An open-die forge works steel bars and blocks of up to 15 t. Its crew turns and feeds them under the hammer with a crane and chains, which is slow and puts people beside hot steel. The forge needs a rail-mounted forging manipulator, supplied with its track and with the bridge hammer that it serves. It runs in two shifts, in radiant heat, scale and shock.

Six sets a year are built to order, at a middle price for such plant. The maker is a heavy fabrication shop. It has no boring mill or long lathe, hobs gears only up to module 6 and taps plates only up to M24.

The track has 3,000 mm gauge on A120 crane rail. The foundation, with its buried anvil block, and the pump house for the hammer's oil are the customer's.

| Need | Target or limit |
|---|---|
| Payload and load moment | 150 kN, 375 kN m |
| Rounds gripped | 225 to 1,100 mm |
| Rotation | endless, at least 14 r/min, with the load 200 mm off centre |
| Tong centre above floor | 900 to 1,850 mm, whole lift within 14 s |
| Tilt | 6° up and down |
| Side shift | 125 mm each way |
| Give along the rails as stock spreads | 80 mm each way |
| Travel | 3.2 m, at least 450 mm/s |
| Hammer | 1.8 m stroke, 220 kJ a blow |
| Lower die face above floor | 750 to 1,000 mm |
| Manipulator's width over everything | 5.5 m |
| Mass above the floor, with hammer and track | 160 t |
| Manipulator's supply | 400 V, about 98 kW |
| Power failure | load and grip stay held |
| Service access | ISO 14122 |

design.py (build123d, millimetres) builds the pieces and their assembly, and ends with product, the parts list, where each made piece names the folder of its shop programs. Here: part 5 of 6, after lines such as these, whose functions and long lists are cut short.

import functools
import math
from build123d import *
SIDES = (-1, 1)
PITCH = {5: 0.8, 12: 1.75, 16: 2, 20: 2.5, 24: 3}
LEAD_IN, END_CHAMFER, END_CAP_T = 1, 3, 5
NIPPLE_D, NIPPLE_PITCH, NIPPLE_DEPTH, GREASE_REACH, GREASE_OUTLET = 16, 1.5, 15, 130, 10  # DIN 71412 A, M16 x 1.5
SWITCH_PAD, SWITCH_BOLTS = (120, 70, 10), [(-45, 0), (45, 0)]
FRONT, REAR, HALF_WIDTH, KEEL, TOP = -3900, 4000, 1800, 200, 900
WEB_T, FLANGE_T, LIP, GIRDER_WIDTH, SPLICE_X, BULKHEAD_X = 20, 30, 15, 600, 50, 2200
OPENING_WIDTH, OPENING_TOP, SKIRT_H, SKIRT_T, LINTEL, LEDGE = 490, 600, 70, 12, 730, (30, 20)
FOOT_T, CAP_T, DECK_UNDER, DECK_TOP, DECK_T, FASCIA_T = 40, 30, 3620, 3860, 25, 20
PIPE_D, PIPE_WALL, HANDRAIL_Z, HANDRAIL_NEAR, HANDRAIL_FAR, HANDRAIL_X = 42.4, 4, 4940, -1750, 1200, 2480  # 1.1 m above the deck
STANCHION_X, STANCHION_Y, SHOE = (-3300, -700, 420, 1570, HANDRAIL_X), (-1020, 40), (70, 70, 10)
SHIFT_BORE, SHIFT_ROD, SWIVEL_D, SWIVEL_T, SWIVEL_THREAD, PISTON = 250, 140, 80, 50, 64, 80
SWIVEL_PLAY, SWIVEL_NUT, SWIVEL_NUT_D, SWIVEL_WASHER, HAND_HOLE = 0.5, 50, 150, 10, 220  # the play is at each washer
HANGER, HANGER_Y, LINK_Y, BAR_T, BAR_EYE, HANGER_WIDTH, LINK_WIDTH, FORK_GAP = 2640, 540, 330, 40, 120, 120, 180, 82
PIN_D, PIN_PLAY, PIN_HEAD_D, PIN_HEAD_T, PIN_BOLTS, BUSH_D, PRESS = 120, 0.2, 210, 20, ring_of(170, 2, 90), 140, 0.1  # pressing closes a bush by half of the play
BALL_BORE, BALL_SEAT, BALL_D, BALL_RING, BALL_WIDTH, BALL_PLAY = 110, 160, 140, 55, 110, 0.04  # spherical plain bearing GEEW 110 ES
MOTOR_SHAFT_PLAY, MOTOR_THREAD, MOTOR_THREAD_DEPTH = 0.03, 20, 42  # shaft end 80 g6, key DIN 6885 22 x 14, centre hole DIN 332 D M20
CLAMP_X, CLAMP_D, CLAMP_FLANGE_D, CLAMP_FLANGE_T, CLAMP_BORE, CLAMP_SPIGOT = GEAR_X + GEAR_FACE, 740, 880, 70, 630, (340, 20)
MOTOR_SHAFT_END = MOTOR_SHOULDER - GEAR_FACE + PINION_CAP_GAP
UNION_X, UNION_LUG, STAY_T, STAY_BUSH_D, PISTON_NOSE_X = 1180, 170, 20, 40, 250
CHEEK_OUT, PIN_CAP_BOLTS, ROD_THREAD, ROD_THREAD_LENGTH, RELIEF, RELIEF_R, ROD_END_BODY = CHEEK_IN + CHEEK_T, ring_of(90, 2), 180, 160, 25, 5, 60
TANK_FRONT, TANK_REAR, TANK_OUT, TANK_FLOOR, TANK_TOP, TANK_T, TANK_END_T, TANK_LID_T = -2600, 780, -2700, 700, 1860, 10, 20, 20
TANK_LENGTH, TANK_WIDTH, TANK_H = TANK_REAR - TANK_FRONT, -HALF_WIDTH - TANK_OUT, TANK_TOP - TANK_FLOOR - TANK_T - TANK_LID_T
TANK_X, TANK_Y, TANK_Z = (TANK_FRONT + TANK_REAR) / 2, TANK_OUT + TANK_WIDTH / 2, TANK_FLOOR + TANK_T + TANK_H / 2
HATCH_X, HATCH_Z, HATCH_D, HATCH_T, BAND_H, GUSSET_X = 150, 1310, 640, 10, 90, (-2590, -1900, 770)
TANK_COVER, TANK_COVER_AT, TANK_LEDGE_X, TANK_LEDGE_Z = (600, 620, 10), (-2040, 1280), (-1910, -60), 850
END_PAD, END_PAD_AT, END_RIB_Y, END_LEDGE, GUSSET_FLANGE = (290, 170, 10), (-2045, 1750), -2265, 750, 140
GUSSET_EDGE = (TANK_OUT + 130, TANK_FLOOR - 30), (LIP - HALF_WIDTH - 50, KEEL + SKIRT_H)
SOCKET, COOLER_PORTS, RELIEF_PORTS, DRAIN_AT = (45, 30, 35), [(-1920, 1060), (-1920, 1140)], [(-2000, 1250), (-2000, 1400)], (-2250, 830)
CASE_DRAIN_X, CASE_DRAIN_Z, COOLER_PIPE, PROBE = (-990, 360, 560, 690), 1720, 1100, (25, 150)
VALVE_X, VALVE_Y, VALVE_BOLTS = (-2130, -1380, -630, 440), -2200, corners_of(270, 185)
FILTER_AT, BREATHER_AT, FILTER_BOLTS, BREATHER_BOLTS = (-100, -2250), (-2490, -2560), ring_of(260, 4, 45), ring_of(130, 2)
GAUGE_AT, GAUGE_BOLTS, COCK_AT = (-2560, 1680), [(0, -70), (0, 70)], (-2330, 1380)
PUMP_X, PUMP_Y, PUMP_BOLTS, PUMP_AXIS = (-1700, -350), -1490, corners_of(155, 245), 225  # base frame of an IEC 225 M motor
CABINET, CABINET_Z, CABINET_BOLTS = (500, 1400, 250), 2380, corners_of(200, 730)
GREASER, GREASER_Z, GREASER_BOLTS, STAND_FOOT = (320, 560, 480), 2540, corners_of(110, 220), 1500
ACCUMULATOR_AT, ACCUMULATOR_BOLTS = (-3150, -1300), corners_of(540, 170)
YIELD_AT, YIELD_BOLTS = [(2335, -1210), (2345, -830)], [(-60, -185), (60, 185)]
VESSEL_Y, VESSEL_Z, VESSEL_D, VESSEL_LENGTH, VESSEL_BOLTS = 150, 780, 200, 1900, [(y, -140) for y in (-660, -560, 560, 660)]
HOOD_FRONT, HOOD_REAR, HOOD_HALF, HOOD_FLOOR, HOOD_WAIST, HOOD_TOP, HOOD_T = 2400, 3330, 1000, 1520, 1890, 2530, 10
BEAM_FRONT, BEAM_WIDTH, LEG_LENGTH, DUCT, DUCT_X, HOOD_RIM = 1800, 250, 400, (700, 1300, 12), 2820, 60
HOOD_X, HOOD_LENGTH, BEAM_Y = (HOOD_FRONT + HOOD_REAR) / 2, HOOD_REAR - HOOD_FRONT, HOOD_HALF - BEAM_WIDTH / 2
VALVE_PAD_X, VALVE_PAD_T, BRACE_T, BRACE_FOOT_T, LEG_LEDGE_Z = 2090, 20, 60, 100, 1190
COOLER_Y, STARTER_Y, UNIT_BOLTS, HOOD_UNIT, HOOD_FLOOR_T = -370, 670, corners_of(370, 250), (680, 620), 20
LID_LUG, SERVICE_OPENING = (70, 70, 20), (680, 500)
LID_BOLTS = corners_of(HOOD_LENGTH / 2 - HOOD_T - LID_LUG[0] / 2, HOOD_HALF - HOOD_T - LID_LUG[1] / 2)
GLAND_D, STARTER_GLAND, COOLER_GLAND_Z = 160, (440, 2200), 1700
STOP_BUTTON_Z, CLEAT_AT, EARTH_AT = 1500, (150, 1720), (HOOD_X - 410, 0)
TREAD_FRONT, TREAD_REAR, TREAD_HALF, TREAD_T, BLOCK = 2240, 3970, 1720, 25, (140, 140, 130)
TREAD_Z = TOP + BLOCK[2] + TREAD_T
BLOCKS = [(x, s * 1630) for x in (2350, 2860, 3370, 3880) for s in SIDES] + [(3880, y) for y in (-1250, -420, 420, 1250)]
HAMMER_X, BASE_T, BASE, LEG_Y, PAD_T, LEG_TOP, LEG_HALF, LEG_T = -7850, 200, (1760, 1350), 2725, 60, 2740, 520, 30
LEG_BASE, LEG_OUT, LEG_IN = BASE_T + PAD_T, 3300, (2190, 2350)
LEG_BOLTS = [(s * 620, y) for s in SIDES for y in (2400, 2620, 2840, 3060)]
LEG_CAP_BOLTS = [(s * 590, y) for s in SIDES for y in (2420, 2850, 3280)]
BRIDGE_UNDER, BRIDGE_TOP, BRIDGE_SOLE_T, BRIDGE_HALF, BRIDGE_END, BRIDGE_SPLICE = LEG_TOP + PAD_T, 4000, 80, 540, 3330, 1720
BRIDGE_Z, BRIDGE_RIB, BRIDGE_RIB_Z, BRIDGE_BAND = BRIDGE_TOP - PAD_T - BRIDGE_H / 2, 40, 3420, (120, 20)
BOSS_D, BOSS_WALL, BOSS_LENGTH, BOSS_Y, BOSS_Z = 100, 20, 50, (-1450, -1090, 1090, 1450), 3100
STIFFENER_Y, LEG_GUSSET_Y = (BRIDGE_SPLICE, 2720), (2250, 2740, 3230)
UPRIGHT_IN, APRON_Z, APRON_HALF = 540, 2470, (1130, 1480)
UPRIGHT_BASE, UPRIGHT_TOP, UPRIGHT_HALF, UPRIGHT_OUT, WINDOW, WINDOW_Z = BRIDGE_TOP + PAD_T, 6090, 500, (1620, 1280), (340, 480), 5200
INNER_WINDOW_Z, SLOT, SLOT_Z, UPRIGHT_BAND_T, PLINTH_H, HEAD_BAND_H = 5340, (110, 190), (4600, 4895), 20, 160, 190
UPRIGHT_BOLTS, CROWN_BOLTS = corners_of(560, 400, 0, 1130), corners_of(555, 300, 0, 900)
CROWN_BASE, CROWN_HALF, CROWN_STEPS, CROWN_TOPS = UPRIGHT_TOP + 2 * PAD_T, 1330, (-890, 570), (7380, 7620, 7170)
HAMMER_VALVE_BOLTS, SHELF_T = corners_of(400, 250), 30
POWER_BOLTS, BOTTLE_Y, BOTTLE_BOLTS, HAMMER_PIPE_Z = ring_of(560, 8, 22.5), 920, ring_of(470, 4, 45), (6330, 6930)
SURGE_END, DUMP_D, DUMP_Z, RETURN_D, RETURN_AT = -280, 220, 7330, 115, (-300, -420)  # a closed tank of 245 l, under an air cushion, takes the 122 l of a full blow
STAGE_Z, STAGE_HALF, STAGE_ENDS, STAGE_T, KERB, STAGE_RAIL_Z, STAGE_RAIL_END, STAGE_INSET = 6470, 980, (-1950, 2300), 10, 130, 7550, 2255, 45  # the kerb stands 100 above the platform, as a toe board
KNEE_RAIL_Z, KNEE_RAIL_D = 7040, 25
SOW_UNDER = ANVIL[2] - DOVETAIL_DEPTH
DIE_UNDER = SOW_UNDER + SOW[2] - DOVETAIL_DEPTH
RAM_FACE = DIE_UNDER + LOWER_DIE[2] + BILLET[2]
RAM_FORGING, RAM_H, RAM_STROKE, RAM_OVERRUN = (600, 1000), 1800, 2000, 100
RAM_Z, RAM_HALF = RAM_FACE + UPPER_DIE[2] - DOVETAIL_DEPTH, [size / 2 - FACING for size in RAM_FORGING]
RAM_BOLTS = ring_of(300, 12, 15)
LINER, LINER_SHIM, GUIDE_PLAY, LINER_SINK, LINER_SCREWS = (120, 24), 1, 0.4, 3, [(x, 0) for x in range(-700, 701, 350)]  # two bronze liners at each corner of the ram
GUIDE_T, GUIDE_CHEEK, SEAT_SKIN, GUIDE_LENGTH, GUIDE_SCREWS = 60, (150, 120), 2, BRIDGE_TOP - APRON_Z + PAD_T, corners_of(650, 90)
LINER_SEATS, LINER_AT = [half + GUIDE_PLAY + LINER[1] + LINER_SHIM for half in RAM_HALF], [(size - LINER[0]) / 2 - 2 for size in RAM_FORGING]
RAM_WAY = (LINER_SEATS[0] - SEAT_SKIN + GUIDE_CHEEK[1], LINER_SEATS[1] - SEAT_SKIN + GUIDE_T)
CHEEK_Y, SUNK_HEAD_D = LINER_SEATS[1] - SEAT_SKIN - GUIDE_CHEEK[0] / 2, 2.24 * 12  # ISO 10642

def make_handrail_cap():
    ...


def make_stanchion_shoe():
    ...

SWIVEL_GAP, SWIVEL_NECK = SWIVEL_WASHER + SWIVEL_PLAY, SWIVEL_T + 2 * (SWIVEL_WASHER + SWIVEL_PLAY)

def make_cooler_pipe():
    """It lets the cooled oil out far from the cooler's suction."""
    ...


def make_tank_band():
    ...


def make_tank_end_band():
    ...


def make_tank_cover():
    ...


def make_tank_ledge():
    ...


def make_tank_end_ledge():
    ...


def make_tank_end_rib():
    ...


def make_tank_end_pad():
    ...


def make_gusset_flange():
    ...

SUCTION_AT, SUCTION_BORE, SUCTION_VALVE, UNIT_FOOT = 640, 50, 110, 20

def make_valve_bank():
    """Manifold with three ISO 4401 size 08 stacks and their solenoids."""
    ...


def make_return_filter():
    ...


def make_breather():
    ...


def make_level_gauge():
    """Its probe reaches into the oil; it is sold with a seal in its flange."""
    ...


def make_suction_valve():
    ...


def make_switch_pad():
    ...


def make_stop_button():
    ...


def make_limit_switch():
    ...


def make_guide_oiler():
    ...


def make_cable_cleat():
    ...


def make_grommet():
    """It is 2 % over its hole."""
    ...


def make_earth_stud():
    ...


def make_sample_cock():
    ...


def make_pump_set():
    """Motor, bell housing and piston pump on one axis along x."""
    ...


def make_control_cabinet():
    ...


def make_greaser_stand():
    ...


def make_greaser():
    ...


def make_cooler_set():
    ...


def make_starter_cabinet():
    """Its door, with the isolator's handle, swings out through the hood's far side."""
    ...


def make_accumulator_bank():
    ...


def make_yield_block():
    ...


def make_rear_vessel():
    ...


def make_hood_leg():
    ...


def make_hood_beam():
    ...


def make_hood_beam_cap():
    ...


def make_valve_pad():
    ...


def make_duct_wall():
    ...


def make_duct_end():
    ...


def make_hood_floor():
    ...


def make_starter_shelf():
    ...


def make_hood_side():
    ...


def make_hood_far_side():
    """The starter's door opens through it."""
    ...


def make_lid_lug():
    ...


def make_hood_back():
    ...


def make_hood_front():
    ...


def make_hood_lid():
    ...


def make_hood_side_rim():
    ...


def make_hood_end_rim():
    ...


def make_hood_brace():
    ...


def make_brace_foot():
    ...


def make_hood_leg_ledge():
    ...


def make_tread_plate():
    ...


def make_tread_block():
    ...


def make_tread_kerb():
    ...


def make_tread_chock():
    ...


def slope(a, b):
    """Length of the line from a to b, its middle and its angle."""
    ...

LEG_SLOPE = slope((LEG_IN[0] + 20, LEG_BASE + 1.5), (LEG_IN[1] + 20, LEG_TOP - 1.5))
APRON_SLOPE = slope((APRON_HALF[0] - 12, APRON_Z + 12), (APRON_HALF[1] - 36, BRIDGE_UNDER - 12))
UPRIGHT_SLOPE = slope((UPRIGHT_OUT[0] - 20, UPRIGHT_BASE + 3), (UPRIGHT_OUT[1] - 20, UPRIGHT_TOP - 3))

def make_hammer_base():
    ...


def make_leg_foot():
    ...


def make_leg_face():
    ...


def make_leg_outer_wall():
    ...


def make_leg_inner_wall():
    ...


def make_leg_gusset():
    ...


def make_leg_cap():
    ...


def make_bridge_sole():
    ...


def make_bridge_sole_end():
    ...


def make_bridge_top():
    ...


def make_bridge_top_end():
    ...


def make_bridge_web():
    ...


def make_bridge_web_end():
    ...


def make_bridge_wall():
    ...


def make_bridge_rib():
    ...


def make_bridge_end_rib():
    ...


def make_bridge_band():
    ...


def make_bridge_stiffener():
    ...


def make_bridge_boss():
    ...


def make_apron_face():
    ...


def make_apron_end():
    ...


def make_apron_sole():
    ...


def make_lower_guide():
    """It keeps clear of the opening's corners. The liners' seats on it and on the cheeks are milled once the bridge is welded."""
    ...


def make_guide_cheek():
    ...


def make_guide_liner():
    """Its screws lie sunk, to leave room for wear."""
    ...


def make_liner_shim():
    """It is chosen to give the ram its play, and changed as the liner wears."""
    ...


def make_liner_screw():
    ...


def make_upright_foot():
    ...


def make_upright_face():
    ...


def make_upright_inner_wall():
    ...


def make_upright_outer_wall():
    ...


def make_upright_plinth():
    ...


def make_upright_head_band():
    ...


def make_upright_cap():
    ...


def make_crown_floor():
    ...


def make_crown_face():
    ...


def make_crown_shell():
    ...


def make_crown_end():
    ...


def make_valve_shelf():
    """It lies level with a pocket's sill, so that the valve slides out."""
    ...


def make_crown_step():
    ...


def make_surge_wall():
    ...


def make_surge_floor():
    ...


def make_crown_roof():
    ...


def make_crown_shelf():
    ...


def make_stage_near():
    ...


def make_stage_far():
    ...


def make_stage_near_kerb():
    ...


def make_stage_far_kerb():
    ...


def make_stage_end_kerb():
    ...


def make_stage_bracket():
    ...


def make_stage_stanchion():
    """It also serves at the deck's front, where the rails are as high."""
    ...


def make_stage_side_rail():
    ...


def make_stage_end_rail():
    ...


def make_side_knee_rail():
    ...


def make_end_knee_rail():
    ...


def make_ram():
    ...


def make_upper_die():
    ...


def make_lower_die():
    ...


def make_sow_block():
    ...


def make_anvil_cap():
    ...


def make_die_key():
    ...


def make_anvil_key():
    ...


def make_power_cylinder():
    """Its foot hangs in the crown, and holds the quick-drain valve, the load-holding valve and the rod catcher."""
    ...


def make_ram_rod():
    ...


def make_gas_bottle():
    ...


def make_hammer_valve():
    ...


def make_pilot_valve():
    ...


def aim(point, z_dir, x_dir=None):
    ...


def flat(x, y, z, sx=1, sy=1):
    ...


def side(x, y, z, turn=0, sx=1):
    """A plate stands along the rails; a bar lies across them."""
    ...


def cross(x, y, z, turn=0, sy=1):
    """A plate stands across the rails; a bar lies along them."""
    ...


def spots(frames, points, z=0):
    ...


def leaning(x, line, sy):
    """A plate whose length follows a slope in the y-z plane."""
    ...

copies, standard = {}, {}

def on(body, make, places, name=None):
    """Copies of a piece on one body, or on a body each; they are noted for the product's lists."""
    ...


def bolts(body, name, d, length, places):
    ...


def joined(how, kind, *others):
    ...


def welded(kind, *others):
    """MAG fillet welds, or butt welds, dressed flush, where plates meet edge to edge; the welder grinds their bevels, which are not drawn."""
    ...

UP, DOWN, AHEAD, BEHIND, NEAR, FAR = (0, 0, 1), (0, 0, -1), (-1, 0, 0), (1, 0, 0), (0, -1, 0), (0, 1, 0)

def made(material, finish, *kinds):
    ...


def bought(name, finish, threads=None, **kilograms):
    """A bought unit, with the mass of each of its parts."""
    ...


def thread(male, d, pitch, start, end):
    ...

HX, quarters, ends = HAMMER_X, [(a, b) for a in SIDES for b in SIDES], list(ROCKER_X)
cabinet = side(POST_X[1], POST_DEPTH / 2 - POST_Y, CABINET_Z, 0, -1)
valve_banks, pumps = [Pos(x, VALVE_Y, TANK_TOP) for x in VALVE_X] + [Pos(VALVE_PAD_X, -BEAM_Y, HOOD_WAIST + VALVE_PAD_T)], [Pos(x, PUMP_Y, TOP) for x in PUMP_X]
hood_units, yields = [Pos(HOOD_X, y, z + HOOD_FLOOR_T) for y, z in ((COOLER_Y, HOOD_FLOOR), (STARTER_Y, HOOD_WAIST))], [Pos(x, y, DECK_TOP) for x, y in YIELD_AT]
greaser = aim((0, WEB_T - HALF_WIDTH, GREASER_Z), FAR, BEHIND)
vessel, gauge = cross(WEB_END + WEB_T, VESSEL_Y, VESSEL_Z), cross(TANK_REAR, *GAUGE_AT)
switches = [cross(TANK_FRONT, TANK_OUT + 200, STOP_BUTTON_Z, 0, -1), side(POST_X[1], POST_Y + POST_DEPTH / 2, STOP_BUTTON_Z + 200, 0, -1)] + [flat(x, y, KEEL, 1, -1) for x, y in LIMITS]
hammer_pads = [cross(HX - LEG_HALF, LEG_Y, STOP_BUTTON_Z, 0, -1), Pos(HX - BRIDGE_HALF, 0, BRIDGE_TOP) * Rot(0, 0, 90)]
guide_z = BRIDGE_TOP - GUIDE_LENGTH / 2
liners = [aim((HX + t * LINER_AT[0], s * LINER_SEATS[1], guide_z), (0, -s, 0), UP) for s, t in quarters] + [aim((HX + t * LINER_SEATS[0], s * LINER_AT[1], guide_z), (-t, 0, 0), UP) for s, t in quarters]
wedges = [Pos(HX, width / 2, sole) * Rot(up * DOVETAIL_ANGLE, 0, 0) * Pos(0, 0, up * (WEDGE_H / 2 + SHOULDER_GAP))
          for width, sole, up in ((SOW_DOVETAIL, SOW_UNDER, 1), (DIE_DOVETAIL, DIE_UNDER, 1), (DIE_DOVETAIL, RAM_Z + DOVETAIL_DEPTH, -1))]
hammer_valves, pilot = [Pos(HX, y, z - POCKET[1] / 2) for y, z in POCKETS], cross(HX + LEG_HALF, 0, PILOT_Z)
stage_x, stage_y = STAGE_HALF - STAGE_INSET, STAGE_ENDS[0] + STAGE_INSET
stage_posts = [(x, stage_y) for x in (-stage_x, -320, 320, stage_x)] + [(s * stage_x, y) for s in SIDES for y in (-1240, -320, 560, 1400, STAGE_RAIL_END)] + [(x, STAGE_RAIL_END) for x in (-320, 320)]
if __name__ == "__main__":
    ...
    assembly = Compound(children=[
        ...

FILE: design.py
        *on("chassis", make_cooler_pipe, [cross(TANK_REAR - TANK_END_T - COOLER_PIPE / 2, *COOLER_PORTS[1])]),  # Cooler pipe
        *on("chassis", make_suction_valve, [side(x + SUCTION_AT, -HALF_WIDTH, TOP + PUMP_AXIS, 0, -1) for x in PUMP_X]),  # Suction valve
        *on("chassis", make_tank_band, [cross(TANK_X, TANK_OUT - SKIRT_T / 2, TANK_FLOOR + BAND_H / 2)]),  # Tank band
        *on("chassis", make_tank_end_band, [side(TANK_X + s * (TANK_LENGTH + SKIRT_T) / 2, TANK_Y, TANK_FLOOR + BAND_H / 2) for s in SIDES]),  # Tank end band
        *on("chassis", make_tank_cover, [side(TANK_COVER_AT[0], TANK_OUT - TANK_COVER[2] / 2, TANK_COVER_AT[1])]),  # Tank cover
        *on("chassis", make_tank_ledge, [cross(sum(TANK_LEDGE_X) / 2, TANK_OUT - LEDGE[0] / 2, TANK_LEDGE_Z)]),  # Tank ledge
        *on("chassis", make_tank_end_ledge, [side(TANK_REAR + LEDGE[0] / 2, -HALF_WIDTH - END_LEDGE / 2, TANK_LEDGE_Z)]),  # Tank end ledge
        *on("chassis", make_tank_end_rib, [Pos(TANK_REAR + LEDGE[0] / 2, END_RIB_Y, (TANK_TOP - TANK_LID_T + TANK_LEDGE_Z + LEDGE[1] / 2) / 2)]),  # Tank end rib
        *on("chassis", make_tank_end_pad, [cross(TANK_REAR + END_PAD[2] / 2, *END_PAD_AT)]),  # Tank end pad
        *on("chassis", make_gusset_flange, [leaning(GUSSET_X[-1], slope(*GUSSET_EDGE), 1) * Pos(0, 0, -SKIRT_T / 2)]),  # Gusset flange
        *on("chassis", make_valve_bank, valve_banks),  # Valve bank
        *on("chassis", make_return_filter, [Pos(*FILTER_AT, TANK_TOP)]),  # Return filter
        *on("chassis", make_breather, [Pos(*BREATHER_AT, TANK_TOP)]),  # Breather
        *on("chassis", make_level_gauge, [gauge]),  # Level gauge
        *on("chassis", make_sample_cock, [cross(TANK_REAR, *COCK_AT), cross(TANK_FRONT, *DRAIN_AT, 0, -1)]),  # Sample cock
        *on("chassis", make_switch_pad, spots(switches, [(0, 0)], SWITCH_PAD[2] / 2)),  # Switch pad
        *on("chassis", make_stop_button, spots(switches[:2], [(0, 0)], SWITCH_PAD[2])),  # Stop button
        *on("chassis", make_limit_switch, spots(switches[2:], [(0, 0)], SWITCH_PAD[2])),  # Limit switch
        *bolts("chassis", "Switch bolt", 5, 12, spots(switches, SWITCH_BOLTS, SWITCH_PAD[2] + 4)),  # Switch bolt
        *on("chassis", make_cable_cleat, [Pos(*CLEAT_AT, TOP)]),  # Cable cleat
        *on("chassis", make_pump_set, pumps),  # Pump set
        *on("chassis", make_control_cabinet, [cabinet]),  # Control cabinet
        *on("chassis", make_greaser_stand, [side(0, WEB_T / 2 - HALF_WIDTH, GREASER_Z)]),  # Greaser stand
        *on("chassis", make_greaser, [greaser]),  # Greaser
        *bolts("chassis", "Greaser bolt", 16, 45, spots([side(0, -HALF_WIDTH, GREASER_Z)], GREASER_BOLTS)),  # Greaser bolt
        *on("chassis", make_accumulator_bank, [Pos(*ACCUMULATOR_AT, DECK_TOP)]),  # Accumulator bank
        *on("chassis", make_yield_block, yields),  # Yield block
        *on("chassis", make_rear_vessel, [vessel]),  # Rear vessel
        *bolts("chassis", "Unit bolt", 16, 40, spots(valve_banks, VALVE_BOLTS, UNIT_FOOT) + spots([Pos(*FILTER_AT, TANK_TOP)], FILTER_BOLTS, UNIT_FOOT) + spots([vessel], VESSEL_BOLTS, UNIT_FOOT)),  # Unit bolt
        *bolts("chassis", "Pump bolt", 16, 45, spots(pumps, PUMP_BOLTS, UNIT_FOOT)),  # Pump bolt
        *bolts("chassis", "Deck unit bolt", 16, 40, spots([Pos(*ACCUMULATOR_AT, DECK_TOP)], ACCUMULATOR_BOLTS, UNIT_FOOT) + spots(yields, YIELD_BOLTS, UNIT_FOOT)),  # Deck unit bolt
        *bolts("chassis", "Cabinet bolt", 16, 30, spots([cabinet], CABINET_BOLTS, 10)),  # Cabinet bolt
        *bolts("chassis", "Fitting bolt", 12, 30, spots([Pos(*BREATHER_AT, TANK_TOP)], BREATHER_BOLTS, 15) + spots([gauge], GAUGE_BOLTS, 15)),  # Fitting bolt

        *on("chassis", make_tread_block, [Pos(x, y, TOP + BLOCK[2] / 2) for x, y in BLOCKS]),  # Tread block
        *on("chassis", make_tread_plate, [Pos(0, 0, TREAD_Z - TREAD_T / 2)]),  # Tread plate
        *on("chassis", make_tread_kerb, [cross(3050, TREAD_HALF - 120, TREAD_Z + 50)]),  # Tread kerb
        *on("chassis", make_tread_chock, [Pos(3720, TREAD_HALF - 100, TREAD_Z + 50)]),  # Tread chock
        *on("chassis", make_hood_leg, [Pos(BEAM_FRONT + LEG_LENGTH / 2, s * BEAM_Y, (TOP + HOOD_FLOOR) / 2) for s in SIDES]),  # Hood leg
        *on("chassis", make_duct_wall, [cross(DUCT_X + s * (DUCT[0] - DUCT[2]) / 2, 0, (TOP + HOOD_FLOOR) / 2) for s in SIDES]),  # Duct wall
        *on("chassis", make_duct_end, [side(DUCT_X, s * (DUCT[1] - DUCT[2]) / 2, (TOP + HOOD_FLOOR) / 2) for s in SIDES]),  # Duct end
        *on("chassis", make_hood_brace, [side(0, -BEAM_Y, 0)]),  # Hood brace
        *on("chassis", make_brace_foot, [side(0, -BEAM_Y - (BRACE_T + BRACE_FOOT_T) / 2, 0)]),  # Brace foot
        *on("chassis", make_hood_leg_ledge, [cross(BEAM_FRONT + LEG_LENGTH / 2, s * (HOOD_HALF + LEDGE[0] / 2), LEG_LEDGE_Z) for s in SIDES]),  # Hood leg ledge
        *on("chassis", make_hood_beam, [cross((BEAM_FRONT + HOOD_REAR - HOOD_T) / 2, s * BEAM_Y, (HOOD_FLOOR + HOOD_WAIST) / 2) for s in SIDES]),  # Hood beam
        *on("chassis", make_hood_beam_cap, [cross(BEAM_FRONT - END_CAP_T / 2, s * BEAM_Y, (HOOD_FLOOR + HOOD_WAIST) / 2) for s in SIDES]),  # Hood beam cap
        *on("chassis", make_valve_pad, [Pos(VALVE_PAD_X, -BEAM_Y, HOOD_WAIST + VALVE_PAD_T / 2)]),  # Valve pad
        *on("chassis", make_hood_floor, [Pos(HOOD_X, 0, HOOD_FLOOR + HOOD_FLOOR_T / 2)]),  # Hood floor
        *on("chassis", make_starter_shelf, [Pos(HOOD_X, STARTER_Y, HOOD_WAIST + HOOD_FLOOR_T / 2)]),  # Starter shelf
        *on("chassis", make_cooler_set, hood_units[:1]),  # Cooler set
        *on("chassis", make_starter_cabinet, hood_units[1:]),  # Starter cabinet
        *bolts("chassis", "Hood unit bolt", 16, 35, spots(hood_units, UNIT_BOLTS, UNIT_FOOT)),  # Hood unit bolt
        *on("chassis", make_hood_side, [side(HOOD_X, HOOD_T / 2 - HOOD_HALF, (HOOD_TOP - HOOD_T + HOOD_WAIST) / 2)]),  # Hood side
        *on("chassis", make_hood_far_side, [side(HOOD_X, HOOD_HALF - HOOD_T / 2, (HOOD_TOP - HOOD_T + HOOD_WAIST) / 2)]),  # Hood far side
        *on("chassis", make_lid_lug, spots([Pos(HOOD_X, 0, HOOD_TOP - HOOD_T - LID_LUG[2] / 2)], LID_BOLTS)),  # Lid lug
        *on("chassis", make_grommet, [cross(HOOD_FRONT, y, z, 0, -1) for y, z in (STARTER_GLAND, (COOLER_Y, COOLER_GLAND_Z))]),  # Grommet
        *on("chassis", make_earth_stud, [Pos(*EARTH_AT, HOOD_FLOOR + HOOD_FLOOR_T)]),  # Earth stud
        *on("chassis", make_hood_front, [cross(HOOD_FRONT + HOOD_T / 2, 0, 0)]),  # Hood front
        *on("chassis", make_hood_back, [cross(HOOD_REAR - HOOD_T / 2, 0, (HOOD_TOP - HOOD_T + HOOD_FLOOR) / 2)]),  # Hood back
        *on("chassis", make_hood_side_rim, [cross(HOOD_X, s * (HOOD_HALF + SKIRT_T / 2), z - HOOD_RIM / 2) for z in (HOOD_WAIST + HOOD_RIM, HOOD_TOP - HOOD_T) for s in SIDES]),  # Hood side rim
        *on("chassis", make_hood_end_rim, [side(HOOD_REAR + SKIRT_T / 2, 0, HOOD_WAIST + HOOD_RIM / 2)] + [side(HOOD_X + s * (HOOD_LENGTH + SKIRT_T) / 2, 0, HOOD_TOP - HOOD_T - HOOD_RIM / 2) for s in SIDES]),  # Hood end rim
        *on("chassis", make_hood_lid, [Pos(HOOD_X, 0, HOOD_TOP - HOOD_T / 2)]),  # Hood lid
        *bolts("chassis", "Lid bolt", 12, 25, spots([Pos(HOOD_X, 0, HOOD_TOP)], LID_BOLTS)),  # Lid bolt

        *on("track", make_anvil_cap, [Pos(HX, 0, 0)]),  # Anvil cap
        *on("track", make_sow_block, [Pos(HX, 0, SOW_UNDER)]),  # Sow block
        *on("track", make_lower_die, [Pos(HX, 0, DIE_UNDER)]),  # Lower die
        *on("track", make_anvil_key, wedges[:2]),  # Anvil key
        *on("track", make_hammer_base, [flat(HX, s * LEG_Y, BASE_T / 2, s, s) for s in SIDES]),  # Hammer base
        *on("track", make_leg_foot, [flat(HX, 0, BASE_T + PAD_T / 2, 1, s) for s in SIDES]),  # Leg foot
        *on("track", make_leg_face, [cross(HX + t * (LEG_HALF - LEG_T / 2), 0, 0, 0, s) for s, t in quarters]),  # Leg face
        *on("track", make_leg_outer_wall, [side(HX, s * (LEG_OUT - LEG_T / 2 - 5), (LEG_BASE + LEG_TOP) / 2) for s in SIDES]),  # Leg outer wall
        *on("track", make_leg_inner_wall, [leaning(HX, LEG_SLOPE, s) for s in SIDES]),  # Leg inner wall
        *on("track", make_leg_gusset, [side(HX + t * LEG_HALF, s * y, LEG_BASE, 0, t) for s, t in quarters for y in LEG_GUSSET_Y]),  # Leg gusset
        *on("track", make_leg_cap, [flat(HX, 0, LEG_TOP + PAD_T / 2, 1, s) for s in SIDES]),  # Leg cap
        *bolts("track", "Leg bolt", 24, 100, [Pos(HX + x, s * y, LEG_BASE) for s in SIDES for x, y in LEG_BOLTS]),  # Leg bolt
        *on("track", make_bridge_sole, [Pos(HX, 0, BRIDGE_UNDER + BRIDGE_SOLE_T / 2)]),  # Bridge sole
        *on("track", make_bridge_sole_end, [flat(HX, 0, BRIDGE_UNDER + BRIDGE_SOLE_T / 2, 1, s) for s in SIDES]),  # Bridge sole end
        *on("track", make_bridge_web, [cross(HX + t * (BRIDGE_HALF - LEG_T / 2), 0, BRIDGE_Z) for t in SIDES]),  # Bridge web
        *on("track", make_bridge_web_end, [cross(HX + t * (BRIDGE_HALF - LEG_T / 2), s * (BRIDGE_END + BRIDGE_SPLICE) / 2, BRIDGE_Z) for s, t in quarters]),  # Bridge web end
        *on("track", make_bridge_wall, [side(HX, s * y, BRIDGE_Z) for y in (RAM_WAY[1] + LEG_T / 2, BRIDGE_END - LEG_T / 2) for s in SIDES]),  # Bridge wall
        *on("track", make_bridge_top, [Pos(HX, 0, BRIDGE_TOP - PAD_T / 2)]),  # Bridge top
        *on("track", make_bridge_top_end, [flat(HX, 0, BRIDGE_TOP - PAD_T / 2, 1, s) for s in SIDES]),  # Bridge top end
        *on("track", make_bridge_rib, [side(HX + t * (BRIDGE_HALF + BRIDGE_RIB / 2), s * BRIDGE_END / 2, BRIDGE_RIB_Z) for s, t in quarters]),  # Bridge rib
        *on("track", make_bridge_end_rib, [cross(HX, s * (BRIDGE_END + BRIDGE_RIB / 2), BRIDGE_RIB_Z) for s in SIDES]),  # Bridge end rib
        *on("track", make_bridge_band, [side(HX + t * (BRIDGE_HALF + BRIDGE_BAND[1] / 2), s * BRIDGE_END / 2, BRIDGE_UNDER + BRIDGE_SOLE_T + BRIDGE_BAND[0] / 2) for s, t in quarters]),  # Bridge band
        *on("track", make_bridge_stiffener, [Pos(HX + t * (BRIDGE_HALF + 10), s * y, (BRIDGE_TOP - PAD_T + BRIDGE_RIB_Z + BRIDGE_RIB / 2) / 2) for s, t in quarters for y in STIFFENER_Y]),  # Bridge stiffener
        *on("track", make_bridge_boss, [cross(HX + t * (BRIDGE_HALF + BOSS_LENGTH / 2), y, BOSS_Z) for t in SIDES for y in BOSS_Y]),  # Bridge boss
        *on("track", make_apron_face, [cross(HX + t * (LEG_HALF - BAR_T / 2), 0, 0) for t in SIDES]),  # Apron face
        *on("track", make_apron_end, [leaning(HX, APRON_SLOPE, s) for s in SIDES]),  # Apron end
        *on("track", make_apron_sole, [Pos(HX, 0, APRON_Z - PAD_T / 2)]),  # Apron sole
        *on("track", make_lower_guide, [aim((HX, s * (RAM_WAY[1] - GUIDE_T / 2), guide_z), (0, -s, 0), UP) for s in SIDES]),  # Lower guide
        *on("track", make_guide_cheek, [aim((HX + t * (LINER_SEATS[0] + RAM_WAY[0]) / 2, s * CHEEK_Y, guide_z), (-t, 0, 0), (0, 0, -s * t)) for s, t in quarters]),  # Guide cheek
        *on("track", make_liner_shim, spots(liners, [(0, 0)], LINER_SHIM / 2)),  # Liner shim
        *on("track", make_guide_liner, spots(liners, [(0, 0)], LINER_SHIM + LINER[1] / 2)),  # Guide liner
        *on("track", make_liner_screw, spots(liners, LINER_SCREWS, LINER_SHIM + LINER[1] - LINER_SINK)),  # Liner screw
        *on("track", make_switch_pad, spots(hammer_pads, [(0, 0)], SWITCH_PAD[2] / 2)),  # Switch pad
        *on("track", make_stop_button, spots(hammer_pads[:1], [(0, 0)], SWITCH_PAD[2])),  # Stop button
        *on("track", make_guide_oiler, spots(hammer_pads[1:], [(0, 0)], SWITCH_PAD[2])),  # Guide oiler
        *bolts("track", "Switch bolt", 5, 12, spots(hammer_pads, SWITCH_BOLTS, SWITCH_PAD[2] + 4)),  # Switch bolt
        *bolts("track", "Bridge bolt", 24, 110, [flat(HX + x, s * y, LEG_TOP, 1, -1) for s in SIDES for x, y in LEG_CAP_BOLTS]),  # Bridge bolt
        *on("track", make_upright_foot, [flat(HX, 0, BRIDGE_TOP + PAD_T / 2, 1, s) for s in SIDES]),  # Upright foot
        *on("track", make_upright_face, [cross(HX + t * (UPRIGHT_HALF - LEG_T / 2), 0, 0, 0, s) for s, t in quarters]),  # Upright face
        *on("track", make_upright_inner_wall, [side(HX, s * (UPRIGHT_IN + LEG_T / 2), (UPRIGHT_BASE + UPRIGHT_TOP) / 2) for s in SIDES]),  # Upright inner wall
        *on("track", make_upright_outer_wall, [leaning(HX, UPRIGHT_SLOPE, s) for s in SIDES]),  # Upright outer wall
        *on("track", make_upright_cap, [flat(HX, 0, UPRIGHT_TOP + PAD_T / 2, 1, s) for s in SIDES]),  # Upright cap
        *on("track", make_upright_plinth, [cross(HX + t * (UPRIGHT_HALF + UPRIGHT_BAND_T / 2), 0, 0, 0, s) for s, t in quarters]),  # Upright plinth
        *on("track", make_upright_head_band, [cross(HX + t * (UPRIGHT_HALF + UPRIGHT_BAND_T / 2), 0, 0, 0, s) for s, t in quarters]),  # Upright head band
        *bolts("track", "Upright bolt", 24, 110, [Pos(HX + x, s * y, UPRIGHT_BASE) for s in SIDES for x, y in UPRIGHT_BOLTS]),  # Upright bolt
        *on("track", make_crown_floor, [Pos(HX, 0, CROWN_BASE - PAD_T / 2)]),  # Crown floor
        *on("track", make_crown_face, [cross(HX + t * (LEG_HALF - LEG_T / 2), 0, 0) for t in SIDES]),  # Crown face
        *on("track", make_crown_shell, [cross(HX, 0, 0)]),  # Crown shell
        *on("track", make_crown_end, [side(HX, CROWN_HALF - LEG_T / 2, (CROWN_TOPS[2] - BAR_T + CROWN_BASE) / 2)]),  # Crown end
        *on("track", make_crown_step, [side(HX, y - s * LEG_T / 2, (CROWN_TOPS[1] - PAD_T + CROWN_TOPS[2] - BAR_T) / 2) for s, y in zip(SIDES, CROWN_STEPS)]),  # Crown step
        *on("track", make_surge_floor, [Pos(HX, 0, CROWN_TOPS[2] - BAR_T - LEG_T / 2)]),  # Surge floor
        *on("track", make_surge_wall, [side(HX, SURGE_END + LEG_T / 2, 0)]),  # Surge wall
        *on("track", make_crown_shelf, [Pos(HX, 0, CROWN_TOPS[2] - BAR_T / 2)]),  # Crown shelf
        *on("track", make_crown_roof, [Pos(HX, 0, CROWN_TOPS[1] - PAD_T / 2)]),  # Crown roof
        *on("track", make_valve_shelf, spots(hammer_valves, [(0, 0)], -SHELF_T / 2)),  # Valve shelf
        *on("track", make_hammer_valve, hammer_valves),  # Hammer valve
        *on("track", make_pilot_valve, [pilot]),  # Pilot valve
        *bolts("track", "Hammer valve bolt", 20, 55, spots(hammer_valves, HAMMER_VALVE_BOLTS, SHELF_T)),  # Hammer valve bolt
        *bolts("track", "Pilot bolt", 16, 45, spots([pilot], [(s * 110, 0) for s in SIDES], UNIT_FOOT)),  # Pilot bolt
        *bolts("track", "Crown bolt", 24, 110, [flat(HX + x, s * y, UPRIGHT_TOP, 1, -1) for s in SIDES for x, y in CROWN_BOLTS]),  # Crown bolt
        *on("track", make_stage_near, [flat(HX, 0, STAGE_Z - STAGE_T / 2, 1, -1)]),  # Stage near
        *on("track", make_stage_far, [Pos(HX, 0, STAGE_Z - STAGE_T / 2)]),  # Stage far
        *on("track", make_stage_near_kerb, [side(HX + t * (STAGE_HALF + STAGE_T / 2), STAGE_ENDS[0] / 2, STAGE_Z + KERB / 2 - 30) for t in SIDES]),  # Stage near kerb
        *on("track", make_stage_far_kerb, [side(HX + t * (STAGE_HALF + STAGE_T / 2), STAGE_ENDS[1] / 2, STAGE_Z + KERB / 2 - 30) for t in SIDES]),  # Stage far kerb
        *on("track", make_stage_end_kerb, [cross(HX, y + s * STAGE_T / 2, STAGE_Z + KERB / 2 - 30) for s, y in zip(SIDES, STAGE_ENDS)]),  # Stage end kerb
        *on("track", make_stage_bracket, [cross(HX + t * 400, s * CROWN_HALF, STAGE_Z - STAGE_T, 0, s) for s, t in quarters]),  # Stage bracket
        *on("track", make_stanchion_shoe, [Pos(HX + x, y, STAGE_Z + SHOE[2] / 2) for x, y in stage_posts]),  # Stanchion shoe
        *on("track", make_stage_stanchion, [Pos(HX + x, y, STAGE_Z + SHOE[2]) * Rot(0, 0, 90 if abs(x) < stage_x else 0) for x, y in stage_posts]),  # Stage stanchion
        *on("track", make_stage_side_rail, [side(HX + t * stage_x, (STAGE_RAIL_END + stage_y) / 2, STAGE_RAIL_Z) for t in SIDES]),  # Stage side rail
        *on("track", make_handrail_cap, [side(HX + t * stage_x, y + s * (PIPE_D + END_CAP_T) / 2, STAGE_RAIL_Z) for t in SIDES for s, y in zip(SIDES, (stage_y, STAGE_RAIL_END))]),  # Handrail cap
        *on("track", make_stage_end_rail, [cross(HX, y, STAGE_RAIL_Z) for y in (stage_y, STAGE_RAIL_END)]),  # Stage end rail
        *on("track", make_side_knee_rail, [side(HX + t * stage_x, (STAGE_RAIL_END + stage_y) / 2, KNEE_RAIL_Z) for t in SIDES]),  # Side knee rail
        *on("track", make_end_knee_rail, [cross(HX, y, KNEE_RAIL_Z) for y in (stage_y, STAGE_RAIL_END)]),  # End knee rail
        *on("track", make_power_cylinder, [Pos(HX, 0, CROWN_TOPS[1])]),  # Power cylinder

        *bolts("track", "Power bolt", 24, 110, spots([Pos(HX, 0, CROWN_TOPS[1])], POWER_BOLTS, 60)),  # Power bolt
        *on("track", make_gas_bottle, [Pos(HX, BOTTLE_Y, CROWN_TOPS[2])]),  # Gas bottle
        *bolts("track", "Bottle bolt", 24, 100, spots([Pos(HX, BOTTLE_Y, CROWN_TOPS[2])], BOTTLE_BOLTS, 60)),  # Bottle bolt
        *on("ram", make_ram, [Pos(HX, 0, RAM_Z)]),  # Ram
        *on("ram", make_upper_die, [Pos(HX, 0, RAM_FACE)]),  # Upper die
        *on("ram", make_die_key, wedges[2:]),  # Die key
        *on("ram", make_ram_rod, [Pos(HX, 0, RAM_Z + RAM_H)]),  # Ram rod
        *bolts("ram", "Ram bolt", 24, 100, spots([Pos(HX, 0, RAM_Z + RAM_H)], RAM_BOLTS, 60)),  # Ram bolt
    ])

    GREEN, DARK, BLACK, RUST, RED, YELLOW = "#1f957d paint", "#33383d paint", "#1c1d1f paint", "#6b3a30 paint", "#b0382e paint", "#d29c2c paint"
    S235, S355, ALLOY = "mild steel S235", "structural steel S355", "alloy steel 42CrMo4"
    swivel_thread = [thread(True, SWIVEL_THREAD, 4, (0, 0, -SWIVEL_NECK), (0, 0, -SWIVEL_NECK - 55))]
    clevis_threads = [thread(False, 16, 2, (x, y, s * (BALL_WIDTH / 2 + BAR_T)), (x, y, s * BALL_WIDTH / 2)) for s in SIDES for x, y in PIN_BOLTS]
    pieces = {
        **made(S355, GREEN, "Girder web", "Drive web", "Inner web", "Outer web", "Girder sole", "Girder diaphragm", "Girder end", "Wheel seat", "Cross tie", "Bulkhead", "Rear floor", "Rear rib", "Rear plate", "Girder top front", "Girder top rear",
               "Rear deck", "Corner shelf", "Side skirt", "Rear skirt", "Striker", "Rail sweep", "Lift lug", "Stub wall", "Stub shelf", "Anchor lug", "Torque boss", "Tow arm"),
        **made(S355, GREEN, "Post foot", "Post cheek", "Post cheek drilled", "Post wall", "Post splayed wall", "Post cap", "Deck sole front", "Deck sole rear", "Well side", "Well end", "Deck rib", "Deck top front", "Deck top rear",
               "Fascia front", "Fascia middle", "Fascia rear", "Fascia end", "Deck beam"),
        **made(S235, GREEN, "Tank gusset", "Tank floor", "Tank back", "Tank face", "Tank front end", "Tank rear end", "Tank baffle", "Tank lid", "Hatch ring", "Hatch shim", "Tank hatch", "Tank band", "Tank end band", "Switch pad", "Greaser stand", "Deck beam cap", "Hood beam cap", "Tread plate", "Tread kerb", "Tread chock",
               "Hood leg", "Hood brace", "Hood beam", "Valve pad", "Hood floor", "Starter shelf", "Hood side", "Hood far side", "Hood front", "Hood back", "Hood side rim", "Hood end rim", "Lid lug", "Hood lid"),
        **made(S235, "#8d7f6c paint", "Tread block"),
        **made(S235, GREEN, "Front toe board", "Front skirt", "Opening lintel", "Fascia pad", "Tank cover", "Tank ledge", "Tank end ledge", "Tank end rib", "Tank end pad", "Gusset flange", "Brace foot", "Hood leg ledge", "Upright plinth", "Upright head band"),
        **made(S235, DARK, "Duct wall", "Duct end", "Ladder stringer", "Ladder rung", "Ladder stay", "Ladder step", "Sole plate", "Stop sole", "End stop", "Limit cam", "Chain trough"),
        **made(S235, "steel", "Cooler pipe", "Pedestal shim", "Liner shim"),
        **made(S355, RUST, "Stanchion shoe", "Handrail cap", "Stanchion", "Rail post", "Side handrail", "Far handrail", "Walk rail", "Landing rail", "End handrail", "Front handrail", "Front knee rail", "Stage stanchion", "Stage side rail", "Stage end rail", "Side knee rail", "End knee rail"),
        **made(S235, RED, "Stage near", "Stage far", "Stage near kerb", "Stage far kerb", "Stage end kerb", "Stage bracket"),
        **made(S355, DARK, "Bearing box", "Rocker tube", "Swivel plate", "Crank", "Rear crank", "Link arm", "Tail crank", "Lifting lug", "Pedestal foot", "Pedestal chock", "Pedestal saddle", "Long sleeve", "Sleeve band", "Pedestal sleeve", "Sleeve end", "Sleeve cover", "Hanger bar", "Hanger tie", "Link bar", "Bar spacer"),
        **made(S355, GREEN, "Carrier tube", "Winged yoke", "Carrier yoke", "Trunnion lug", "Tilt lug", "Buffer lug", "Front housing", "Rear housing", "Case back", "Case wall", "Case cover", "Front cover", "Union stay"),
        **made(S355, BLACK, "Spindle", "Spindle flange", "Spindle collar", "Head flange", "Head cheek", "Head web", "Head rib", "Pin cap", "Crosshead plate", "Crosshead block", "Toggle link"),
        **made(S355, "blackened steel", "Lever spacer", "Jaw lug", "Jaw back"),
        **made(S355, "steel", "Gear spacer", "Pinion cap", "Pull rod"),
        **made(ALLOY, "blackened steel", "Lever plate", "Jaw tooth", "Ram", "Upper die", "Lower die"),
        **made("steel C45", "blackened steel", "Sow block", "Die key", "Anvil key"),
        **made(ALLOY, "steel", "Rear axle", "Driven axle", "Link pin", "Ball pin", "Tong pin", "Main pin", "Jaw pin", "Rod end", "Ring gear", "Pinion"),
        **made("case-hardening steel 16MnCr5", "steel", "Link bush", "Main bush", "Tong bush"),
        **made("phosphor bronze", "bronze", "Rod bush", "Guide shoe", "Guide liner"),
        **made(S355, GREEN, "Leg foot", "Leg face", "Leg outer wall", "Leg inner wall", "Leg gusset", "Leg cap", "Bridge sole", "Bridge sole end", "Bridge web", "Bridge web end", "Bridge wall", "Bridge top", "Bridge top end", "Bridge rib",
               "Bridge end rib", "Bridge band", "Bridge stiffener", "Bridge boss", "Upright foot", "Upright face", "Upright inner wall", "Upright outer wall", "Upright cap", "Crown floor", "Crown face", "Crown shell", "Crown end", "Crown step",
               "Crown shelf", "Crown roof", "Valve shelf", "Surge floor", "Surge wall"),
        **made(S355, BLACK, "Hammer base", "Anvil cap", "Apron face", "Apron end", "Apron sole", "Lower guide", "Guide cheek"),
        **{kind: {"bought": size, "finish": "blackened steel"} for kind, size in standard.items()},
        "Dowel": {"bought": "ISO2338 20x80"},
        "Liner screw": {"bought": "ISO10642 M12x45", "finish": "blackened steel"},
        **bought("crane rail DIN 536 A120, 4.5 m", "#4a4642 paint", Rail=450),
        **bought("weldable rail clip with nut, for A120", "blackened steel", Rail_clip=2),
        "End buffer": {"bought": "cellular polyurethane crane buffer 200 x 300 with stud M12", "material": "rubber", "finish": "black rubber", "grams": 6000, "threads": [thread(True, 12, PITCH[12], (0, 0, 0), (0, 0, -25))]},
        **bought("inductive proximity switch 40 x 40, 24 V, range 30 mm, on its bracket", YELLOW, Limit_switch=0.3),
        **bought("grease nipple DIN 71412 A, M16 x 1.5", "zinc steel", {"Grease nipple": [thread(True, NIPPLE_D, NIPPLE_PITCH, (0, 0, 0), (0, 0, -8))]}, Grease_nipple=0.02),
        **bought("double-flanged crane wheel DIN 15049, 630 mm, bore 140 with keyway", DARK, Wheel=250),
        **bought("parallel key DIN 6885 A 36 x 20 x 160", "steel", Axle_key=0.9),
        **bought("sealed spherical roller bearing 23032 K with adapter sleeve H 3032", "steel", Axle_bearing_outer=4, Axle_bearing_inner=11),
        **bought("shaft-mounted hydraulic travel motor 160 cm3 with planetary reducer 25:1, torque arm, spring brake and encoder, 7.5 kN m", DARK, Travel_drive=200, Travel_drive_output=35),
        "Torque bush": {"bought": "sleeved rubber bush 25 x 90 x 60", "material": "rubber NBR", "finish": "black rubber", "grams": 550},
        "Stay bush": {"bought": "sleeved rubber bush 17.5 x 40 x 20", "material": "rubber NBR", "finish": "black rubber", "grams": 35},
        **bought("self-closing ladder gate 600 with weld-on spring hinge", YELLOW, Gate_hinge=3, Gate_leaf=5),
        **bought("graphite-plugged bronze flanged plain bearing 500 x 540 x 220", "bronze", Journal_bush=70),
        **bought("graphite-plugged bronze thrust washer 80 x 150 x 10", "bronze", Swivel_washer=1),
        **bought("front side-shift hydraulic cylinder 250/140 x 300, 14 MPa, with relief valves and transducer", YELLOW, {"Front shift rod": swivel_thread}, Front_shift_barrel=470, Front_shift_rod=105),
        **bought("rear side-shift hydraulic cylinder 250/140 x 300, 14 MPa, with relief valves and transducer", YELLOW, {"Rear shift rod": swivel_thread}, Rear_shift_barrel=330, Rear_shift_rod=85),
        **bought("self-locking shaft nut M64 x 4", "steel", {"Swivel nut": [thread(False, SWIVEL_THREAD, 4, (0, 0, -SWIVEL_NUT / 2), (0, 0, SWIVEL_NUT / 2))]}, Swivel_nut=5.5),
        **bought("lift hydraulic cylinder 250/125 x 840, 14 MPa, cushioned, with transducer", DARK, {k: clevis_threads for k in ("Lift barrel", "Lift rod")}, Lift_barrel=470, Lift_rod=260),
        **bought("tilt hydraulic cylinder 180/100 x 590, 14 MPa, with load-holding valves and transducer", DARK, {k: clevis_threads for k in ("Tilt barrel", "Tilt rod")}, Tilt_barrel=190, Tilt_rod=155),
        **bought("self-centring buffer hydraulic cylinder 125/80 x 200, 14 MPa, with relief valves", DARK, {k: clevis_threads for k in ("Buffer barrel", "Buffer rod")}, Buffer_barrel=105, Buffer_rod=95),
        **bought("spherical plain bearing GEEW 110 ES", "steel", Ball_outer=2.4, Ball_inner=3),
        **bought("tapered roller bearing 549.275 x 692.15 x 81", "steel", Spindle_cup=24, Spindle_cone=43),
        "Scale seal": {"bought": "heavy V-ring seal 680, FKM", "material": "rubber FKM", "finish": "black rubber", "grams": 4300},
        "Rocker gaiter": {"bought": "round bellows 610/500 x 180, CR", "material": "rubber CR", "finish": "black rubber", "grams": 5500},
        **bought("radial piston hydraulic motor 1800 cm3, 3.7 kN m at 14 MPa, with brake valve and encoder", DARK,
                 {"Turn motor shaft": [thread(False, MOTOR_THREAD, PITCH[MOTOR_THREAD], (0, 0, MOTOR_SHAFT_END), (0, 0, MOTOR_SHAFT_END + MOTOR_THREAD_DEPTH))]}, Turn_motor=135, Turn_motor_shaft=22),
        **bought("rotating clamp hydraulic cylinder 630/280 x 330, 14 MPa, with check valve and rotary union", DARK,
                 {"Clamp piston": [thread(False, ROD_THREAD, 4, (0, 0, PISTON_NOSE_X - CLAMP_X), (0, 0, PISTON_NOSE_X - CLAMP_X + ROD_THREAD_LENGTH + 10))],
                  "Rotary union": [thread(False, 16, 2, (STAY_T / 2, UNION_LUG, 0), (STAY_T / 2 + 30, UNION_LUG, 0))]}, Clamp_barrel=1150, Clamp_piston=450, Rotary_union=48),
        **bought("valve bank: three ISO 4401-08 proportional valves, 24 V 1.5 A each, with relief and load-holding valves and pressure sensor", "#23302f paint", Valve_bank=260),
        **bought("return filter 10 um, 800 l/min, with clogging switch", DARK, Return_filter=40),
        **bought("filler breather", "#23302f paint", Breather=2),
        **bought("oil level and temperature switch, 24 V", "#23302f paint", Level_gauge=1),
        **bought("sampling and drain cock with T handle, M20", GREEN, {"Sample cock": [thread(True, 20, PITCH[20], (0, 0, 0), (0, 0, -TANK_END_T))]}, Sample_cock=4),
        **bought("weld-on half socket DN 25", GREEN, Tank_socket=0.25),
        **bought("ball valve DN 50 with weld end", DARK, Suction_valve=4),
        "Hatch gasket": {"bought": "flat gasket EN 1514-1 DN 500 PN 6, 3 mm, NBR", "material": "rubber NBR", "finish": "black rubber", "grams": 250},
        "Grommet": {"bought": "open grommet 160, NBR", "material": "rubber NBR", "finish": "black rubber", "grams": 170},
        **bought("weld-on twin cable cleat 42 and 18", DARK, Cable_cleat=1),
        **bought("weld-on earth stud M12", "zinc steel", Earth_stud=0.1),
        **bought("two-channel emergency stop button 24 V in its box, IP 65", YELLOW, Stop_button=0.3),
        **bought("pump set: motor 400 V 45 kW with axial piston pump, 160 l/min at 14 MPa", DARK, Pump_set=430),
        **bought("control cabinet with controller, valve amplifiers, safety relay, stop button and 24 V 40 A supply", GREEN, Control_cabinet=95),
        **bought("central grease pump in its cabinet, 24 V 5 A", GREEN, {"Greaser": [thread(False, 16, 2, (x, y, 0), (x, y, 30)) for x, y in GREASER_BOLTS]}, Greaser=45),
        **bought("starter cabinet 400 V 250 A with isolator, fuses and contactors", "light grey paint", Starter_cabinet=160),
        **bought("oil cooler set 400 V 7.5 kW with pump and fan", DARK, Cooler_set=210),
        **bought("bladder accumulator station, 3 x 32 l, 21 MPa, with safety and shut-off block", DARK, Accumulator_bank=330),
        **bought("lift yield block with piston accumulator, 10 l", "#2c3844 paint", Yield_block=230),
        **bought("nitrogen back-up bottle, 50 l, on feet", "#5fb3a1 paint", Rear_vessel=90),
        **bought("hammer power cylinder 300/110 x 2200, gas over oil, with quick-drain valve DN 200, load-holding valve and spring-applied rod catcher", "#3b434b paint", Power_cylinder=2600, Ram_rod=480),
        **bought("drip oiler 1 l with four outlets", DARK, Guide_oiler=2),
        **bought("piston accumulator 160 l, flanged", "#3b434b paint", Gas_bottle=900),
        **bought("hammer control valve block", "#23302f paint", Hammer_valve=600),
        **bought("hammer pilot valve, 24 V", "#23302f paint", Pilot_valve=25),
        "Billet": {"bought": "hot steel billet", "material": "steel", "finish": "#d8442c paint", "grams": 7800000, "prop": True},
    }
    pieces["Rod end"]["threads"] = [thread(True, ROD_THREAD, 4, (0, 0, RELIEF), (0, 0, ROD_THREAD_LENGTH))]

    webs, handrails = ("Girder web", "Drive web", "Inner web", "Outer web"), ("Side handrail", "Far handrail", "Walk rail", "Landing rail")
    joins = [
        *joined("clamp", "Rail clip", "Rail"), *welded("Sole plate", "Rail clip", "Stop sole", "Limit cam"), *welded("Stop sole", "End stop"),
        *welded("Girder sole", *webs, "Girder sole"), *welded("Girder web", "Outer web", "Girder end", "Girder top front", "Ladder stay"), *welded("Drive web", "Inner web", "Girder end", "Cross tie", "Girder top front", "Torque boss"),
        *welded("Girder diaphragm", *webs), *welded("Wheel seat", *webs), *welded("Bulkhead", "Inner web", "Outer web", "Lift lug", "Rear floor", "Rear deck"),
        *welded("Rear rib", "Bulkhead", "Rear floor", "Rear plate"), *welded("Outer web", "Rear floor", "Rear plate", "Rear deck", "Side skirt", "Tow arm"), *welded("Rear plate", "Rear deck", "Rear skirt"),
        *welded("Girder top rear", "Inner web", "Outer web", "Girder top front", "Rear deck", "Corner shelf"), *welded("Corner shelf", "Rear deck"), *welded("Cross tie", "Striker"), *welded("Rail sweep", "Girder end", "Bulkhead"),
        *welded("Stub wall", "Drive web", "Anchor lug"), *welded("Stub shelf", "Stub wall", "Anchor lug"), *joined("press", "Wheel", "Rear axle", "Driven axle"), *joined("press", "Travel drive output", "Driven axle"), *joined("press", "Torque bush", "Travel drive"),
        *joined("press", "Bearing box", "Axle bearing outer"), *joined("press", "Axle bearing inner", "Rear axle", "Driven axle"),  # a nut draws the taper sleeve tight
        *welded("Post cheek", "Post foot", "Post wall", "Post splayed wall", "Post cap"), *welded("Post cheek drilled", "Post foot", "Post wall", "Post splayed wall", "Post cap"), *welded("Post foot", "Post wall", "Post splayed wall"),
        *welded("Deck sole front", "Deck sole front", "Deck sole rear", "Well side", "Well end", "Deck rib", "Deck beam"), *welded("Deck sole rear", "Deck sole rear", "Well side", "Well end", "Deck rib", "Deck beam"),
        *welded("Deck top front", "Deck top front", "Deck top rear", "Well side", "Well end", "Deck rib", "Pedestal chock", "Stanchion shoe"), *welded("Deck top rear", "Deck top rear", "Well side", "Well end", "Deck rib", "Pedestal chock", "Stanchion shoe"),
        *welded("Deck rib", "Well side", "Fascia middle", "Fascia rear"), *welded("Switch pad", "Tank front end", "Post cheek", "Girder sole", "Leg face", "Bridge top"), *welded("Cable cleat", "Girder top rear"),
        *[seam for kind in ("Fascia front", "Fascia middle", "Fascia rear", "Fascia end") for seam in welded(kind, "Deck sole front", "Deck sole rear", "Deck top front", "Deck top rear")],
        *welded("Stanchion", "Stanchion shoe", *handrails, "End handrail"), *welded("Rail post", "Deck top front", "Side handrail"),
        *welded("Front handrail", "Side handrail", "Walk rail", "Stage stanchion"), *welded("Front knee rail", "Stanchion", "Stage stanchion"), *welded("Front toe board", "Fascia end", "Fascia front"),
        *welded("Ladder stringer", "Ladder rung", "Ladder stay", "Ladder step", "Gate hinge"), *welded("Ladder step", "Fascia middle"),
        *welded("Rocker tube", "Swivel plate", "Crank", "Rear crank", "Link arm", "Tail crank", "Lifting lug"), *welded("Pedestal saddle", "Pedestal foot", "Pedestal sleeve", "Long sleeve"), *welded("Sleeve end", "Pedestal sleeve", "Long sleeve"),
        *joined("press", "Journal bush", "Pedestal sleeve", "Long sleeve"), *welded("Bar spacer", "Hanger bar", "Link bar"), *welded("Hanger tie", "Hanger bar"),
        *joined("press", "Link bush", "Crank", "Link arm", "Tail crank", "Trunnion lug"), *joined("press", "Ball outer", "Tail crank", "Lift lug", "Anchor lug", "Buffer lug", "Tilt lug", "Rear crank"),
        *welded("Carrier tube", "Winged yoke", "Carrier yoke", "Front housing", "Rear housing"), *welded("Trunnion lug", "Winged yoke", "Carrier yoke"), *welded("Tilt lug", "Carrier yoke"), *welded("Buffer lug", "Winged yoke"),
        *welded("Case back", "Rear housing", "Case wall"), *welded("Union stay", "Case cover"), *joined("press", "Stay bush", "Union stay"), *joined("press", "Spindle cup", "Front housing", "Rear housing"),
        *welded("Spindle", "Spindle flange"), *joined("press", "Scale seal", "Spindle collar"), *joined("press", "Spindle cone", "Spindle"), *joined("press", "Dowel", "Spindle", "Spindle flange", "Case wall"),
        *welded("Head flange", "Head cheek", "Head web", "Head rib"), *welded("Head cheek", "Head web", "Head rib"), *joined("press", "Rod bush", "Head flange"), *joined("press", "Tong bush", "Toggle link", "Lever plate"),
        *welded("Crosshead plate", "Crosshead block", "Pull rod"), *welded("Pull rod", "Crosshead block", "Rod end"), *welded("Lever plate", "Lever spacer"), *joined("press", "Main bush", "Lever plate"),
        *joined("press", "Guide shoe", "Crosshead plate"), *welded("Jaw back", "Jaw lug", "Jaw tooth"),
        *welded("Tank gusset", "Girder web", "Outer web", "Tank floor"), *welded("Tank floor", "Tank back", "Tank face", "Tank front end", "Tank rear end", "Tank baffle"),
        *welded("Tank back", "Tank front end", "Tank rear end", "Tank baffle", "Tank lid", "Greaser stand", "Girder top front", "Girder top rear"), *welded("Tank face", "Tank front end", "Tank rear end", "Tank baffle", "Tank lid", "Hatch ring", "Tank band"),
        *[seam for kind in ("Tank lid", "Tank end band", "Tank socket") for seam in welded(kind, "Tank front end", "Tank rear end")], *welded("Tank back", "Suction valve", "Tank socket"), *welded("Cooler pipe", "Tank rear end"),
        *welded("Tread block", "Rear deck", "Tread plate"), *welded("Tread plate", "Tread kerb", "Tread chock", "Hood brace"),
        *welded("Front skirt", "Girder web", "Outer web"), *welded("Opening lintel", "Outer web"), *welded("Fascia pad", "Fascia end"), *welded("Sleeve band", "Long sleeve"), *joined("press", "Rocker gaiter", "Journal bush"),
        *welded("Tank face", "Tank cover", "Tank ledge"), *welded("Tank rear end", "Tank end ledge", "Tank end rib", "Tank end pad"), *welded("Gusset flange", "Tank gusset"),
        *welded("Brace foot", "Hood brace", "Tread plate"), *welded("Hood leg ledge", "Hood leg"), *welded("Upright face", "Upright plinth", "Upright head band"),
        *welded("Deck beam", "Deck beam cap"), *welded("Handrail cap", *handrails, "Stage side rail"), *welded("Hood beam", "Hood beam cap"),
        *welded("Hood leg", "Corner shelf", "Hood beam"), *welded("Duct wall", "Duct end", "Rear deck", "Hood floor"), *welded("Hood beam", "Hood brace", "Hood floor", "Hood side", "Hood far side", "Hood front", "Hood back", "Valve pad"),
        *[seam for kind in ("Hood side", "Hood far side") for seam in welded(kind, "Hood front", "Hood back", "Hood side rim", "Lid lug")], *welded("Hood end rim", "Hood front", "Hood back"),
        *welded("Earth stud", "Hood floor"), *welded("Starter shelf", "Hood beam", "Hood front", "Hood back"), *joined("press", "Grommet", "Hood front"),
        *joined("press", "Anvil key", "Anvil cap", "Sow block", "Lower die"), *joined("press", "Die key", "Ram", "Upper die"),
        *welded("Leg face", "Leg foot", "Leg outer wall", "Leg inner wall", "Leg gusset", "Leg cap"), *welded("Leg foot", "Leg outer wall", "Leg gusset"),
        *welded("Bridge web", "Bridge sole", "Bridge top", "Bridge web end", "Bridge wall", "Bridge rib", "Bridge band", "Bridge stiffener", "Bridge boss"), *welded("Bridge web end", "Bridge sole end", "Bridge top end", "Bridge wall", "Bridge rib", "Bridge band", "Bridge stiffener"),
        *welded("Bridge sole", "Bridge sole end", "Apron face"), *welded("Bridge top", "Bridge top end"), *welded("Bridge wall", "Bridge end rib"), *welded("Apron face", "Apron end", "Apron sole"),
        *welded("Upright face", "Upright foot", "Upright inner wall", "Upright outer wall", "Upright cap"),
        *welded("Lower guide", "Bridge wall", "Guide cheek", "Apron sole"), *welded("Guide cheek", "Bridge sole", "Bridge top", "Apron sole"),
        *welded("Surge floor", "Crown face", "Crown step", "Surge wall"), *welded("Surge wall", "Crown face", "Crown roof"), *welded("Crown step", "Crown roof"),
